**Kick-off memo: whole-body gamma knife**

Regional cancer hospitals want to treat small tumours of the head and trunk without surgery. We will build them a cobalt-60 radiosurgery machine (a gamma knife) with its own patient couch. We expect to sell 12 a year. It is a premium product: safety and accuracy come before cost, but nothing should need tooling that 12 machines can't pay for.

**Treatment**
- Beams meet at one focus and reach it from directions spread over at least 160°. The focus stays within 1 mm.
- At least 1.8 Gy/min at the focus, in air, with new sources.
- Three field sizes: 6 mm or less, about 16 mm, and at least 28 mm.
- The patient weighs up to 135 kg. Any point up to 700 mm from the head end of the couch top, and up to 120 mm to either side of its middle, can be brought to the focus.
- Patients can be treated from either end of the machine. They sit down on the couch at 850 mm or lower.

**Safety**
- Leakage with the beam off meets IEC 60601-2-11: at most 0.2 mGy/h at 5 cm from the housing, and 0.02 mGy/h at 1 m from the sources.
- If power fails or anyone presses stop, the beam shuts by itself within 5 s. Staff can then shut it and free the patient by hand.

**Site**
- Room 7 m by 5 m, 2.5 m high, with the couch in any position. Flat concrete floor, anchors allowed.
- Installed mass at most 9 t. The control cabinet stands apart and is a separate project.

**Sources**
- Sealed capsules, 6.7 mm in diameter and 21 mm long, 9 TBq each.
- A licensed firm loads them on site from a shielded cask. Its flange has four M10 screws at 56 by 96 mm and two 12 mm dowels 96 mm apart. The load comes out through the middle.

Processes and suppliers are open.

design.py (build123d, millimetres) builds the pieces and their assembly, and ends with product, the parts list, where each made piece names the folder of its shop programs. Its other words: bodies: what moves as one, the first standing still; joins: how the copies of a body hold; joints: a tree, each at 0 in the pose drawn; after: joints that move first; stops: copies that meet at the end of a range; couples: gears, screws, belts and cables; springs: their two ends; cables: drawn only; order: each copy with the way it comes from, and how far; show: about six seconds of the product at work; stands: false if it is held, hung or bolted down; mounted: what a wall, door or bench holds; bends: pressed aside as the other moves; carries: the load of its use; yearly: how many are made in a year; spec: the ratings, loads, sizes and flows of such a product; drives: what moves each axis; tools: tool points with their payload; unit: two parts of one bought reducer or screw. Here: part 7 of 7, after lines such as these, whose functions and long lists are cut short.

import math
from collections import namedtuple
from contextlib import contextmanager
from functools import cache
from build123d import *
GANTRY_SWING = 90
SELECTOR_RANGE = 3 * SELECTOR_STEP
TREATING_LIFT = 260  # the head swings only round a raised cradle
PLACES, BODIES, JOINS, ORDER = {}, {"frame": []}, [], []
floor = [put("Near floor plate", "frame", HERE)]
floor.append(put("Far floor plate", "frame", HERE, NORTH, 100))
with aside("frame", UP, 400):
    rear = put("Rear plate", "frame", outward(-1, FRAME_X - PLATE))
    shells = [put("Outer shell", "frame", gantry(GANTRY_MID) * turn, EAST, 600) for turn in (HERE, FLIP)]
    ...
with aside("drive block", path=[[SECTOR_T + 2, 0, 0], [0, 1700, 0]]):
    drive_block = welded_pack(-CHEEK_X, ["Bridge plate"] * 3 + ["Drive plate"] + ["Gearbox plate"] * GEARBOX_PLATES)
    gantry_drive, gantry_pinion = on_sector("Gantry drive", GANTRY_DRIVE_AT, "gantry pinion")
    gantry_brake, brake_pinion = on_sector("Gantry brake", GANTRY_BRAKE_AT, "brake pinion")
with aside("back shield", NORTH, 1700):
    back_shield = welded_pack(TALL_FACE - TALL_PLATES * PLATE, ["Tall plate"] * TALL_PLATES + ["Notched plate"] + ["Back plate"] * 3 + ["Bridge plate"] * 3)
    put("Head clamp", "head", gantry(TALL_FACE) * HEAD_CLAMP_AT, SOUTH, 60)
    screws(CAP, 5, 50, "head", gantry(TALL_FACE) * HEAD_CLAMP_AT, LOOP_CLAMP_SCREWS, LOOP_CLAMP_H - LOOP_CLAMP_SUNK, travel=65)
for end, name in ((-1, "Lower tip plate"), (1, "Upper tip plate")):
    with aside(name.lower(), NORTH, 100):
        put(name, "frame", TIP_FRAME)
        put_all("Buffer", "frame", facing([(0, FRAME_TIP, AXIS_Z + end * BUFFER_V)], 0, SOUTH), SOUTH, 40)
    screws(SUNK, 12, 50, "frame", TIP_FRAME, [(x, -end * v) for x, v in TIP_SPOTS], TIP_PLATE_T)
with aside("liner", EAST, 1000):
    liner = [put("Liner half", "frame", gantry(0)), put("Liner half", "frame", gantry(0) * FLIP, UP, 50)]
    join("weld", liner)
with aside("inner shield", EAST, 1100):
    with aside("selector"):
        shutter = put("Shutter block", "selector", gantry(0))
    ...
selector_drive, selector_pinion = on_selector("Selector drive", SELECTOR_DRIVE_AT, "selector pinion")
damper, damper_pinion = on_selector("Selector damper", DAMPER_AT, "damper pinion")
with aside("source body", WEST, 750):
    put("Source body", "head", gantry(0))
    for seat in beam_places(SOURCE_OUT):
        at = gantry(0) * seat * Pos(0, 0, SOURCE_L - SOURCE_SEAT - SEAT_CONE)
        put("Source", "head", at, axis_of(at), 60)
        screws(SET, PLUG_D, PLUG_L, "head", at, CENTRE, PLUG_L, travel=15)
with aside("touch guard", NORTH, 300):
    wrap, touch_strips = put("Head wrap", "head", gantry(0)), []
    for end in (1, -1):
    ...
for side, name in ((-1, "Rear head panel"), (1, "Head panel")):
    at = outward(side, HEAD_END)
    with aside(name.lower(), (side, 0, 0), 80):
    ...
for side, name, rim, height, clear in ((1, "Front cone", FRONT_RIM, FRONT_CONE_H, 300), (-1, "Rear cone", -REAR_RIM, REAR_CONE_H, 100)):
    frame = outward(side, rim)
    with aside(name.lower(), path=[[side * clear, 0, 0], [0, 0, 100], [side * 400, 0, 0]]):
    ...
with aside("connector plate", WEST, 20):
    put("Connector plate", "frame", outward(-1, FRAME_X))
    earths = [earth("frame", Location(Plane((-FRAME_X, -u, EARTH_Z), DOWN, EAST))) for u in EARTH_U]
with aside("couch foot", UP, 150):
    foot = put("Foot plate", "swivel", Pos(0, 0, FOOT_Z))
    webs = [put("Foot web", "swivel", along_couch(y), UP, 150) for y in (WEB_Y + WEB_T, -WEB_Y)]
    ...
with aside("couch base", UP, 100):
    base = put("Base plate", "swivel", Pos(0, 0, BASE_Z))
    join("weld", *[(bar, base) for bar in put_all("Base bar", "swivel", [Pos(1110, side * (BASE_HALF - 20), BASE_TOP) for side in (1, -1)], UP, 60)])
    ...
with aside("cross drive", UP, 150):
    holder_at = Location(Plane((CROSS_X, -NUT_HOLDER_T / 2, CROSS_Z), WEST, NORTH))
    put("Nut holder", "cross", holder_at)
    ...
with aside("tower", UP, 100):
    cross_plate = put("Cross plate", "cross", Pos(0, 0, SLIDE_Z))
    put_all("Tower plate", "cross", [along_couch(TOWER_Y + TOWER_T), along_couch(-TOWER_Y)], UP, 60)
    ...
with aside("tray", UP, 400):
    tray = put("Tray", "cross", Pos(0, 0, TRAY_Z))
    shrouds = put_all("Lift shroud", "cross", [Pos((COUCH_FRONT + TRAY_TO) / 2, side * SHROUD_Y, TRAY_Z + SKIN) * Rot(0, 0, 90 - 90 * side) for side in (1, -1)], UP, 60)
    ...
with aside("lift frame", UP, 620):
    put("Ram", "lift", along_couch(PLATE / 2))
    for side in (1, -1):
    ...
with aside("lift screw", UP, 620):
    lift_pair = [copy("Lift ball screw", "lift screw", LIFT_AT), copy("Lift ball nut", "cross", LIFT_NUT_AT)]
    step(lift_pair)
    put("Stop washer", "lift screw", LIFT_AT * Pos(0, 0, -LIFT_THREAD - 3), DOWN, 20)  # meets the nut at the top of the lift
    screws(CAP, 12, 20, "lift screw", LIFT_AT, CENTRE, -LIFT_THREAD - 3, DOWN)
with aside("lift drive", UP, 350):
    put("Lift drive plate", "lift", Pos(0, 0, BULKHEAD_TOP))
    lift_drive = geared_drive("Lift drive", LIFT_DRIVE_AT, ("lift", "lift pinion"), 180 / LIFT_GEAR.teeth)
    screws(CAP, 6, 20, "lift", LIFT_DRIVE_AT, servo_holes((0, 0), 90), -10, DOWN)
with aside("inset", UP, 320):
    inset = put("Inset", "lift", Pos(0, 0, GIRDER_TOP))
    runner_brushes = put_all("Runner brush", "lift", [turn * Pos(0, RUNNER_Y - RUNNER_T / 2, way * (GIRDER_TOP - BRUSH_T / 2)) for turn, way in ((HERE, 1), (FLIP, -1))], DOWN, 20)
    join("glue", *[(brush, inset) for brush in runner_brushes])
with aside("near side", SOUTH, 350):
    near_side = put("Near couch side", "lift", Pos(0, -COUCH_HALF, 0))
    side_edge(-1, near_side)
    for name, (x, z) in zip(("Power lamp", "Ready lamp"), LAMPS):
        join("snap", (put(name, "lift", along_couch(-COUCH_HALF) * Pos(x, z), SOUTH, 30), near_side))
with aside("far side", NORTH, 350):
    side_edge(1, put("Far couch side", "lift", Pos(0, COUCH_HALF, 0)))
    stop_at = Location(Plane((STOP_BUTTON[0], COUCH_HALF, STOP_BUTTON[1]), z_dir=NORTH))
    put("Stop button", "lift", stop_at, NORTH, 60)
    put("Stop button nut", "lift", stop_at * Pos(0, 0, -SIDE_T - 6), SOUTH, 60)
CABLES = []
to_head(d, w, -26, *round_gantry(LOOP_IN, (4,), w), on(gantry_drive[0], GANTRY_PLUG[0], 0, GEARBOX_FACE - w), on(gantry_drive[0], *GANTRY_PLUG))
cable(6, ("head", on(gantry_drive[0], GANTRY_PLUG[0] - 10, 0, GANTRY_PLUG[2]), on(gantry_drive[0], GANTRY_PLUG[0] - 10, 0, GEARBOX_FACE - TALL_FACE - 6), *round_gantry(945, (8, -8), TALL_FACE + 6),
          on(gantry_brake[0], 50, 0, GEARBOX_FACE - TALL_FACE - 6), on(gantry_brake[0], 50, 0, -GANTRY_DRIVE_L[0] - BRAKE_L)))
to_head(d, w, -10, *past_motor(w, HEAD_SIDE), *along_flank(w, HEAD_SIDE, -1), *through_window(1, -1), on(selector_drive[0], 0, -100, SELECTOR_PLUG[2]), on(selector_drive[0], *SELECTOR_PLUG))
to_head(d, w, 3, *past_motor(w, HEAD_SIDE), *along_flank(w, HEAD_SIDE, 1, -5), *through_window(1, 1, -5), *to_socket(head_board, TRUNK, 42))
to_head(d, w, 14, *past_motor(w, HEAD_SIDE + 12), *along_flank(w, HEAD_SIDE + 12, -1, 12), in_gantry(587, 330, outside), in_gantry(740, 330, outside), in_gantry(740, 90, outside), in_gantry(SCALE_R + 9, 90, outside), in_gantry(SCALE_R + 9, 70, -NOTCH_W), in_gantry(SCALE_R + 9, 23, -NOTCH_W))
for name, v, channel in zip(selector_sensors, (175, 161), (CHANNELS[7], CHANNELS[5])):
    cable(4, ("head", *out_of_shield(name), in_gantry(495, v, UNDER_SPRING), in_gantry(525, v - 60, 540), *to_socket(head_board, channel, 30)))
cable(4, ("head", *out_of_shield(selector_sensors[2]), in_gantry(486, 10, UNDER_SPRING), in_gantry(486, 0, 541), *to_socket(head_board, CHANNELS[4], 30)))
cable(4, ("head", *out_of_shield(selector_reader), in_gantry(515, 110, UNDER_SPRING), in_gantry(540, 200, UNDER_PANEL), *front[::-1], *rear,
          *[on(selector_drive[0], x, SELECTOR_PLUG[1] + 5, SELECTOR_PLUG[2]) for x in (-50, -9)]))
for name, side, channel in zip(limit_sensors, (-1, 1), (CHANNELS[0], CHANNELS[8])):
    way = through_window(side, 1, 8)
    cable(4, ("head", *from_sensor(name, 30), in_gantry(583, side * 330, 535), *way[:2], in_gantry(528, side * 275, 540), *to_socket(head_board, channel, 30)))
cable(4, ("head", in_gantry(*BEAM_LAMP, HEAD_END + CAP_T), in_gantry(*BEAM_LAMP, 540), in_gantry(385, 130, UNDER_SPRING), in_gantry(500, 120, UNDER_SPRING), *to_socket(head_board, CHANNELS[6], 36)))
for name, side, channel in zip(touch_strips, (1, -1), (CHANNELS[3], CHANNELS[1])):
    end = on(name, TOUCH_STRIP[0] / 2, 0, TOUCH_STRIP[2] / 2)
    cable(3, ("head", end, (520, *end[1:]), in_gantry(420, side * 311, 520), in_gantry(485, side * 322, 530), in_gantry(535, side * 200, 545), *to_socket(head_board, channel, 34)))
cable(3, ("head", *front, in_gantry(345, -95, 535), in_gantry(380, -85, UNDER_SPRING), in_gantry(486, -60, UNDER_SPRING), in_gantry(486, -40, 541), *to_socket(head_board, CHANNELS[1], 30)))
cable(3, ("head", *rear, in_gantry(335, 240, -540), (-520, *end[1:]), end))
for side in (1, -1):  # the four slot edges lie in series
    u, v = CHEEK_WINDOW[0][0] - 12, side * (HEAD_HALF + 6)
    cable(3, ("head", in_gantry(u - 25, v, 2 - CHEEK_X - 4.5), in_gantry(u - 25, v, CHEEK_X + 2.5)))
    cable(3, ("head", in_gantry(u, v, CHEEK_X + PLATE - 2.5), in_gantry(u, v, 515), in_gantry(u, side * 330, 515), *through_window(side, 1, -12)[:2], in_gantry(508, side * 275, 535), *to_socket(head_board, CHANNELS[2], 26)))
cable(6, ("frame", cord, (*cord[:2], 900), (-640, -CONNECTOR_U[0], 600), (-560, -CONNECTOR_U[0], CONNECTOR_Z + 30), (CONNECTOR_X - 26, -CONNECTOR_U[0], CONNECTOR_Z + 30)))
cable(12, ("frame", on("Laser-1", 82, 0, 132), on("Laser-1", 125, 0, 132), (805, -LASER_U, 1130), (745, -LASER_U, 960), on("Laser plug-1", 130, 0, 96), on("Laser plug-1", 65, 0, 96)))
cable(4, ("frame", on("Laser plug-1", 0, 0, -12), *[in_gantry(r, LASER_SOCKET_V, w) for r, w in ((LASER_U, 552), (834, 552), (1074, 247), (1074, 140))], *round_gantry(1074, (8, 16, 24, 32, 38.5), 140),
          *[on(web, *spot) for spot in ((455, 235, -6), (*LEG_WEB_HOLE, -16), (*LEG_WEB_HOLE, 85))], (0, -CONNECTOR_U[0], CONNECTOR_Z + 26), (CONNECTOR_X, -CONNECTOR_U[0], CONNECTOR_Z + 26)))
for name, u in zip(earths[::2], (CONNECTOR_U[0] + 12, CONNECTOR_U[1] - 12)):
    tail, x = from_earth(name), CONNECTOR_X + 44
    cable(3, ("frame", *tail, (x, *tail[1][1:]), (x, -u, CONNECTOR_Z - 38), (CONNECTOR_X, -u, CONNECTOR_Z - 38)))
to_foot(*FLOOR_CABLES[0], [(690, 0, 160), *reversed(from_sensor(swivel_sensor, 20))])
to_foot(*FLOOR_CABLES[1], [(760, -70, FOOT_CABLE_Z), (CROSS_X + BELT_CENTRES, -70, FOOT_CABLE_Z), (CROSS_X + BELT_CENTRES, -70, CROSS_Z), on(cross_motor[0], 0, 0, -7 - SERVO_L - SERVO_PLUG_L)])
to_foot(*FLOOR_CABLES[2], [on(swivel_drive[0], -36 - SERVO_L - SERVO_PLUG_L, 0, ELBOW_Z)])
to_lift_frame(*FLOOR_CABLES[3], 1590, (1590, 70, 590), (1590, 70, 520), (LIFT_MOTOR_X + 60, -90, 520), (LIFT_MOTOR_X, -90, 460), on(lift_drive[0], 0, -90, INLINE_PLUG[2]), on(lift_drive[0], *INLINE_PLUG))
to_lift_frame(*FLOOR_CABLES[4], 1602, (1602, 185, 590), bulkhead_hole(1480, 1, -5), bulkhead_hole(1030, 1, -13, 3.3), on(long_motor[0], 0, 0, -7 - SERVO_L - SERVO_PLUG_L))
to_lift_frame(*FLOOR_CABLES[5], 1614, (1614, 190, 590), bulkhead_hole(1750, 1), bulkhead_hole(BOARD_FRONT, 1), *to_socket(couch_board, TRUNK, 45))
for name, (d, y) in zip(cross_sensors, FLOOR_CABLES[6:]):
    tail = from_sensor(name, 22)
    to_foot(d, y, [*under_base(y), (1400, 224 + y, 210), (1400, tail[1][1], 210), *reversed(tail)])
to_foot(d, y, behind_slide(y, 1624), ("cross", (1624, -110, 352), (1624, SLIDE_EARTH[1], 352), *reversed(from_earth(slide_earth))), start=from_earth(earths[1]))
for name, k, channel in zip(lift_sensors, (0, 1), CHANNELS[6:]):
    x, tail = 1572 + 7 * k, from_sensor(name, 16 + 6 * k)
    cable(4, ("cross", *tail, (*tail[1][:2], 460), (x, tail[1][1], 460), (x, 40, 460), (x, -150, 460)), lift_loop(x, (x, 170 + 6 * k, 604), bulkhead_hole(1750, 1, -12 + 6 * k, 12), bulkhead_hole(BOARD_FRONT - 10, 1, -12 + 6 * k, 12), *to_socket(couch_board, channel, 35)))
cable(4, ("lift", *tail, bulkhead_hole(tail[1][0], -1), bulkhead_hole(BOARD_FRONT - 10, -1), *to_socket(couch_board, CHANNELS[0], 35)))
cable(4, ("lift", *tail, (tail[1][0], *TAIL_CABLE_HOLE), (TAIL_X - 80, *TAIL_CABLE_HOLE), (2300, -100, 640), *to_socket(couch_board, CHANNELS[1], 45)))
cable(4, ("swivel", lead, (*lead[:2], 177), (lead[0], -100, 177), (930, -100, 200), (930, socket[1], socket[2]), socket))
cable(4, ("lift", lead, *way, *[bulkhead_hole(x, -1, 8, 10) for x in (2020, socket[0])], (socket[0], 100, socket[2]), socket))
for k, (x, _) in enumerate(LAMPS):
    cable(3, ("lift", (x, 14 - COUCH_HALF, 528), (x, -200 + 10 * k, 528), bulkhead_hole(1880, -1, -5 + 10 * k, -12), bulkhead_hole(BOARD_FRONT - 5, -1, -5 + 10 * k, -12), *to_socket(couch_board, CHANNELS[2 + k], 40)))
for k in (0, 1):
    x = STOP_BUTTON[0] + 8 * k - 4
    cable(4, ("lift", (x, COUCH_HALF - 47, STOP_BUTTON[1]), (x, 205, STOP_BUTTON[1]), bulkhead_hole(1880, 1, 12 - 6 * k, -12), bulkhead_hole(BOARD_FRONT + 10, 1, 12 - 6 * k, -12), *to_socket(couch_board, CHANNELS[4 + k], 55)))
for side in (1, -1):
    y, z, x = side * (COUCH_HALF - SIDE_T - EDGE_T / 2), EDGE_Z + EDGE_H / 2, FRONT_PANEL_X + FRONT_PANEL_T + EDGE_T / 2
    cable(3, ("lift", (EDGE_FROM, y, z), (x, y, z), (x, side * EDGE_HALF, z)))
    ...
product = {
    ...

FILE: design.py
    # The cabinet stands apart. It takes 380 to 400 V three-phase at 6 kVA through an isolator, with a breaker for each rail
    # and each drive, and its cables end at the two base connectors.
    # Rails: 400 V AC, 6 A for the gantry drive and 230 V AC, 16 A for the four couch drives, both through the safety contactors;
    # 230 V AC, 6 A for the selector; a battery inverter backs the 230 V rails, so that the pendant lowers the patient without mains;
    # 24 V DC, 8 A for brakes and 2 A for boards, sensors, lamps, pendant and laser, both backed by the battery.
    # Each servo has a drive of its own in the cabinet and one hybrid cable: motor, earth, brake pair and screened encoder pair.
    #   Gantry: 2 kW, 6 A, 18 A peak; 14 mm cable, 2.5 mm2; head connector. Four more cores run on in a 6 mm lead to the safety brake
    #   (24 V, 2 A, and its release switch), which the safety controller drops when the scale and the motor's encoder disagree.
    #   Selector and lift: 750 W, 4.5 A, 13 A peak; 10 mm cables, 1.5 mm2; head and couch connector.
    #   Swivel, cross and long: 400 W, 2.8 A, 8.4 A peak; 10 mm cables, 1.5 mm2; couch connector.
    #   Motor brakes (none on selector and long): 24 V, 0.3 to 0.8 A, each on its drive's brake output. Encoders: on their drives' feedback inputs.
    #   The selector's clutch takes 24 V, 1.5 A by the brake pair of its cable, through the safety contactors.
    # Selector reader: 4 mm lead to its servo's plug, and on by the hybrid cable to the drive's second encoder input. The drive holds the apertures
    # on this scale, which it zeroes at every opening; if the aperture sensor doesn't see its pin there too, the clutch lets go.
    # Cross and long screw encoders: 4 mm leads to their servos' plugs, and on by a second pair in the hybrid cable to the drives'
    # second encoder inputs; a belt that jumps or breaks stops the treatment. The other axes are keyed and geared throughout.
    # Scale reader: 6 mm cable to the gantry drive's second encoder input. Laser: 4 mm lead to a 24 V output.
    # Pendant: 6 mm cord through the head connector to the safety controller, with its stop and enabling contacts and its keys' bus.
    # Head board, 8 mm trunk to the safety controller: two shut sensors, aperture sensor, two gantry limits, beam lamp,
    # the touch guard's four strips in two pairs, and the four slot edges in series.
    # Couch board, 8 mm trunk to the safety controller: two lift limits, two long limits, two lamps, both stop contacts,
    # and the five safety edges in series.
    # Swivel limit and two cross limits: 4 mm leads straight to the safety controller.
    # The stop buttons, the edges and the touch guard open both safety contactors, set the brakes and free the selector's clutch: its spring shuts it.
    # So does a relay that watches the mains. Its second contact lies in the clutch's supply, so that the contactors can be reset
    # to lower the patient on the battery, while the selector stays shut until the mains is back.
    # Earth, 2.5 mm2: from each connector to the frame, and from the frame to the cross slide. The head, the swivel and the lift frame
    # are earthed through their servos' earth cores; nothing over 24 V lies on the cradle or the selector.
    "cables": CABLES,
    "order": ORDER,
    "stands": False,
    "mounted": floor,
    "show": [
        {"move": {"lift": TREATING_LIFT}, "seconds": 1},
        {"move": {"long": 900, "cross": 15}, "seconds": 1.2},
        {"move": {"gantry": -GANTRY_SWING}, "seconds": 1},
        {"move": {"selector": -SELECTOR_RANGE}, "seconds": 0.3},
        {"move": {"gantry": 60}, "seconds": 1.6},
        {"move": {"selector": 0, "gantry": 0}, "seconds": 0.6},
        {"move": {"long": 100, "cross": 0}, "seconds": 0.8},
        {"move": {"swivel": 60}, "seconds": 1.2},
    ],
    "spec": {"grams": 7600000},
}
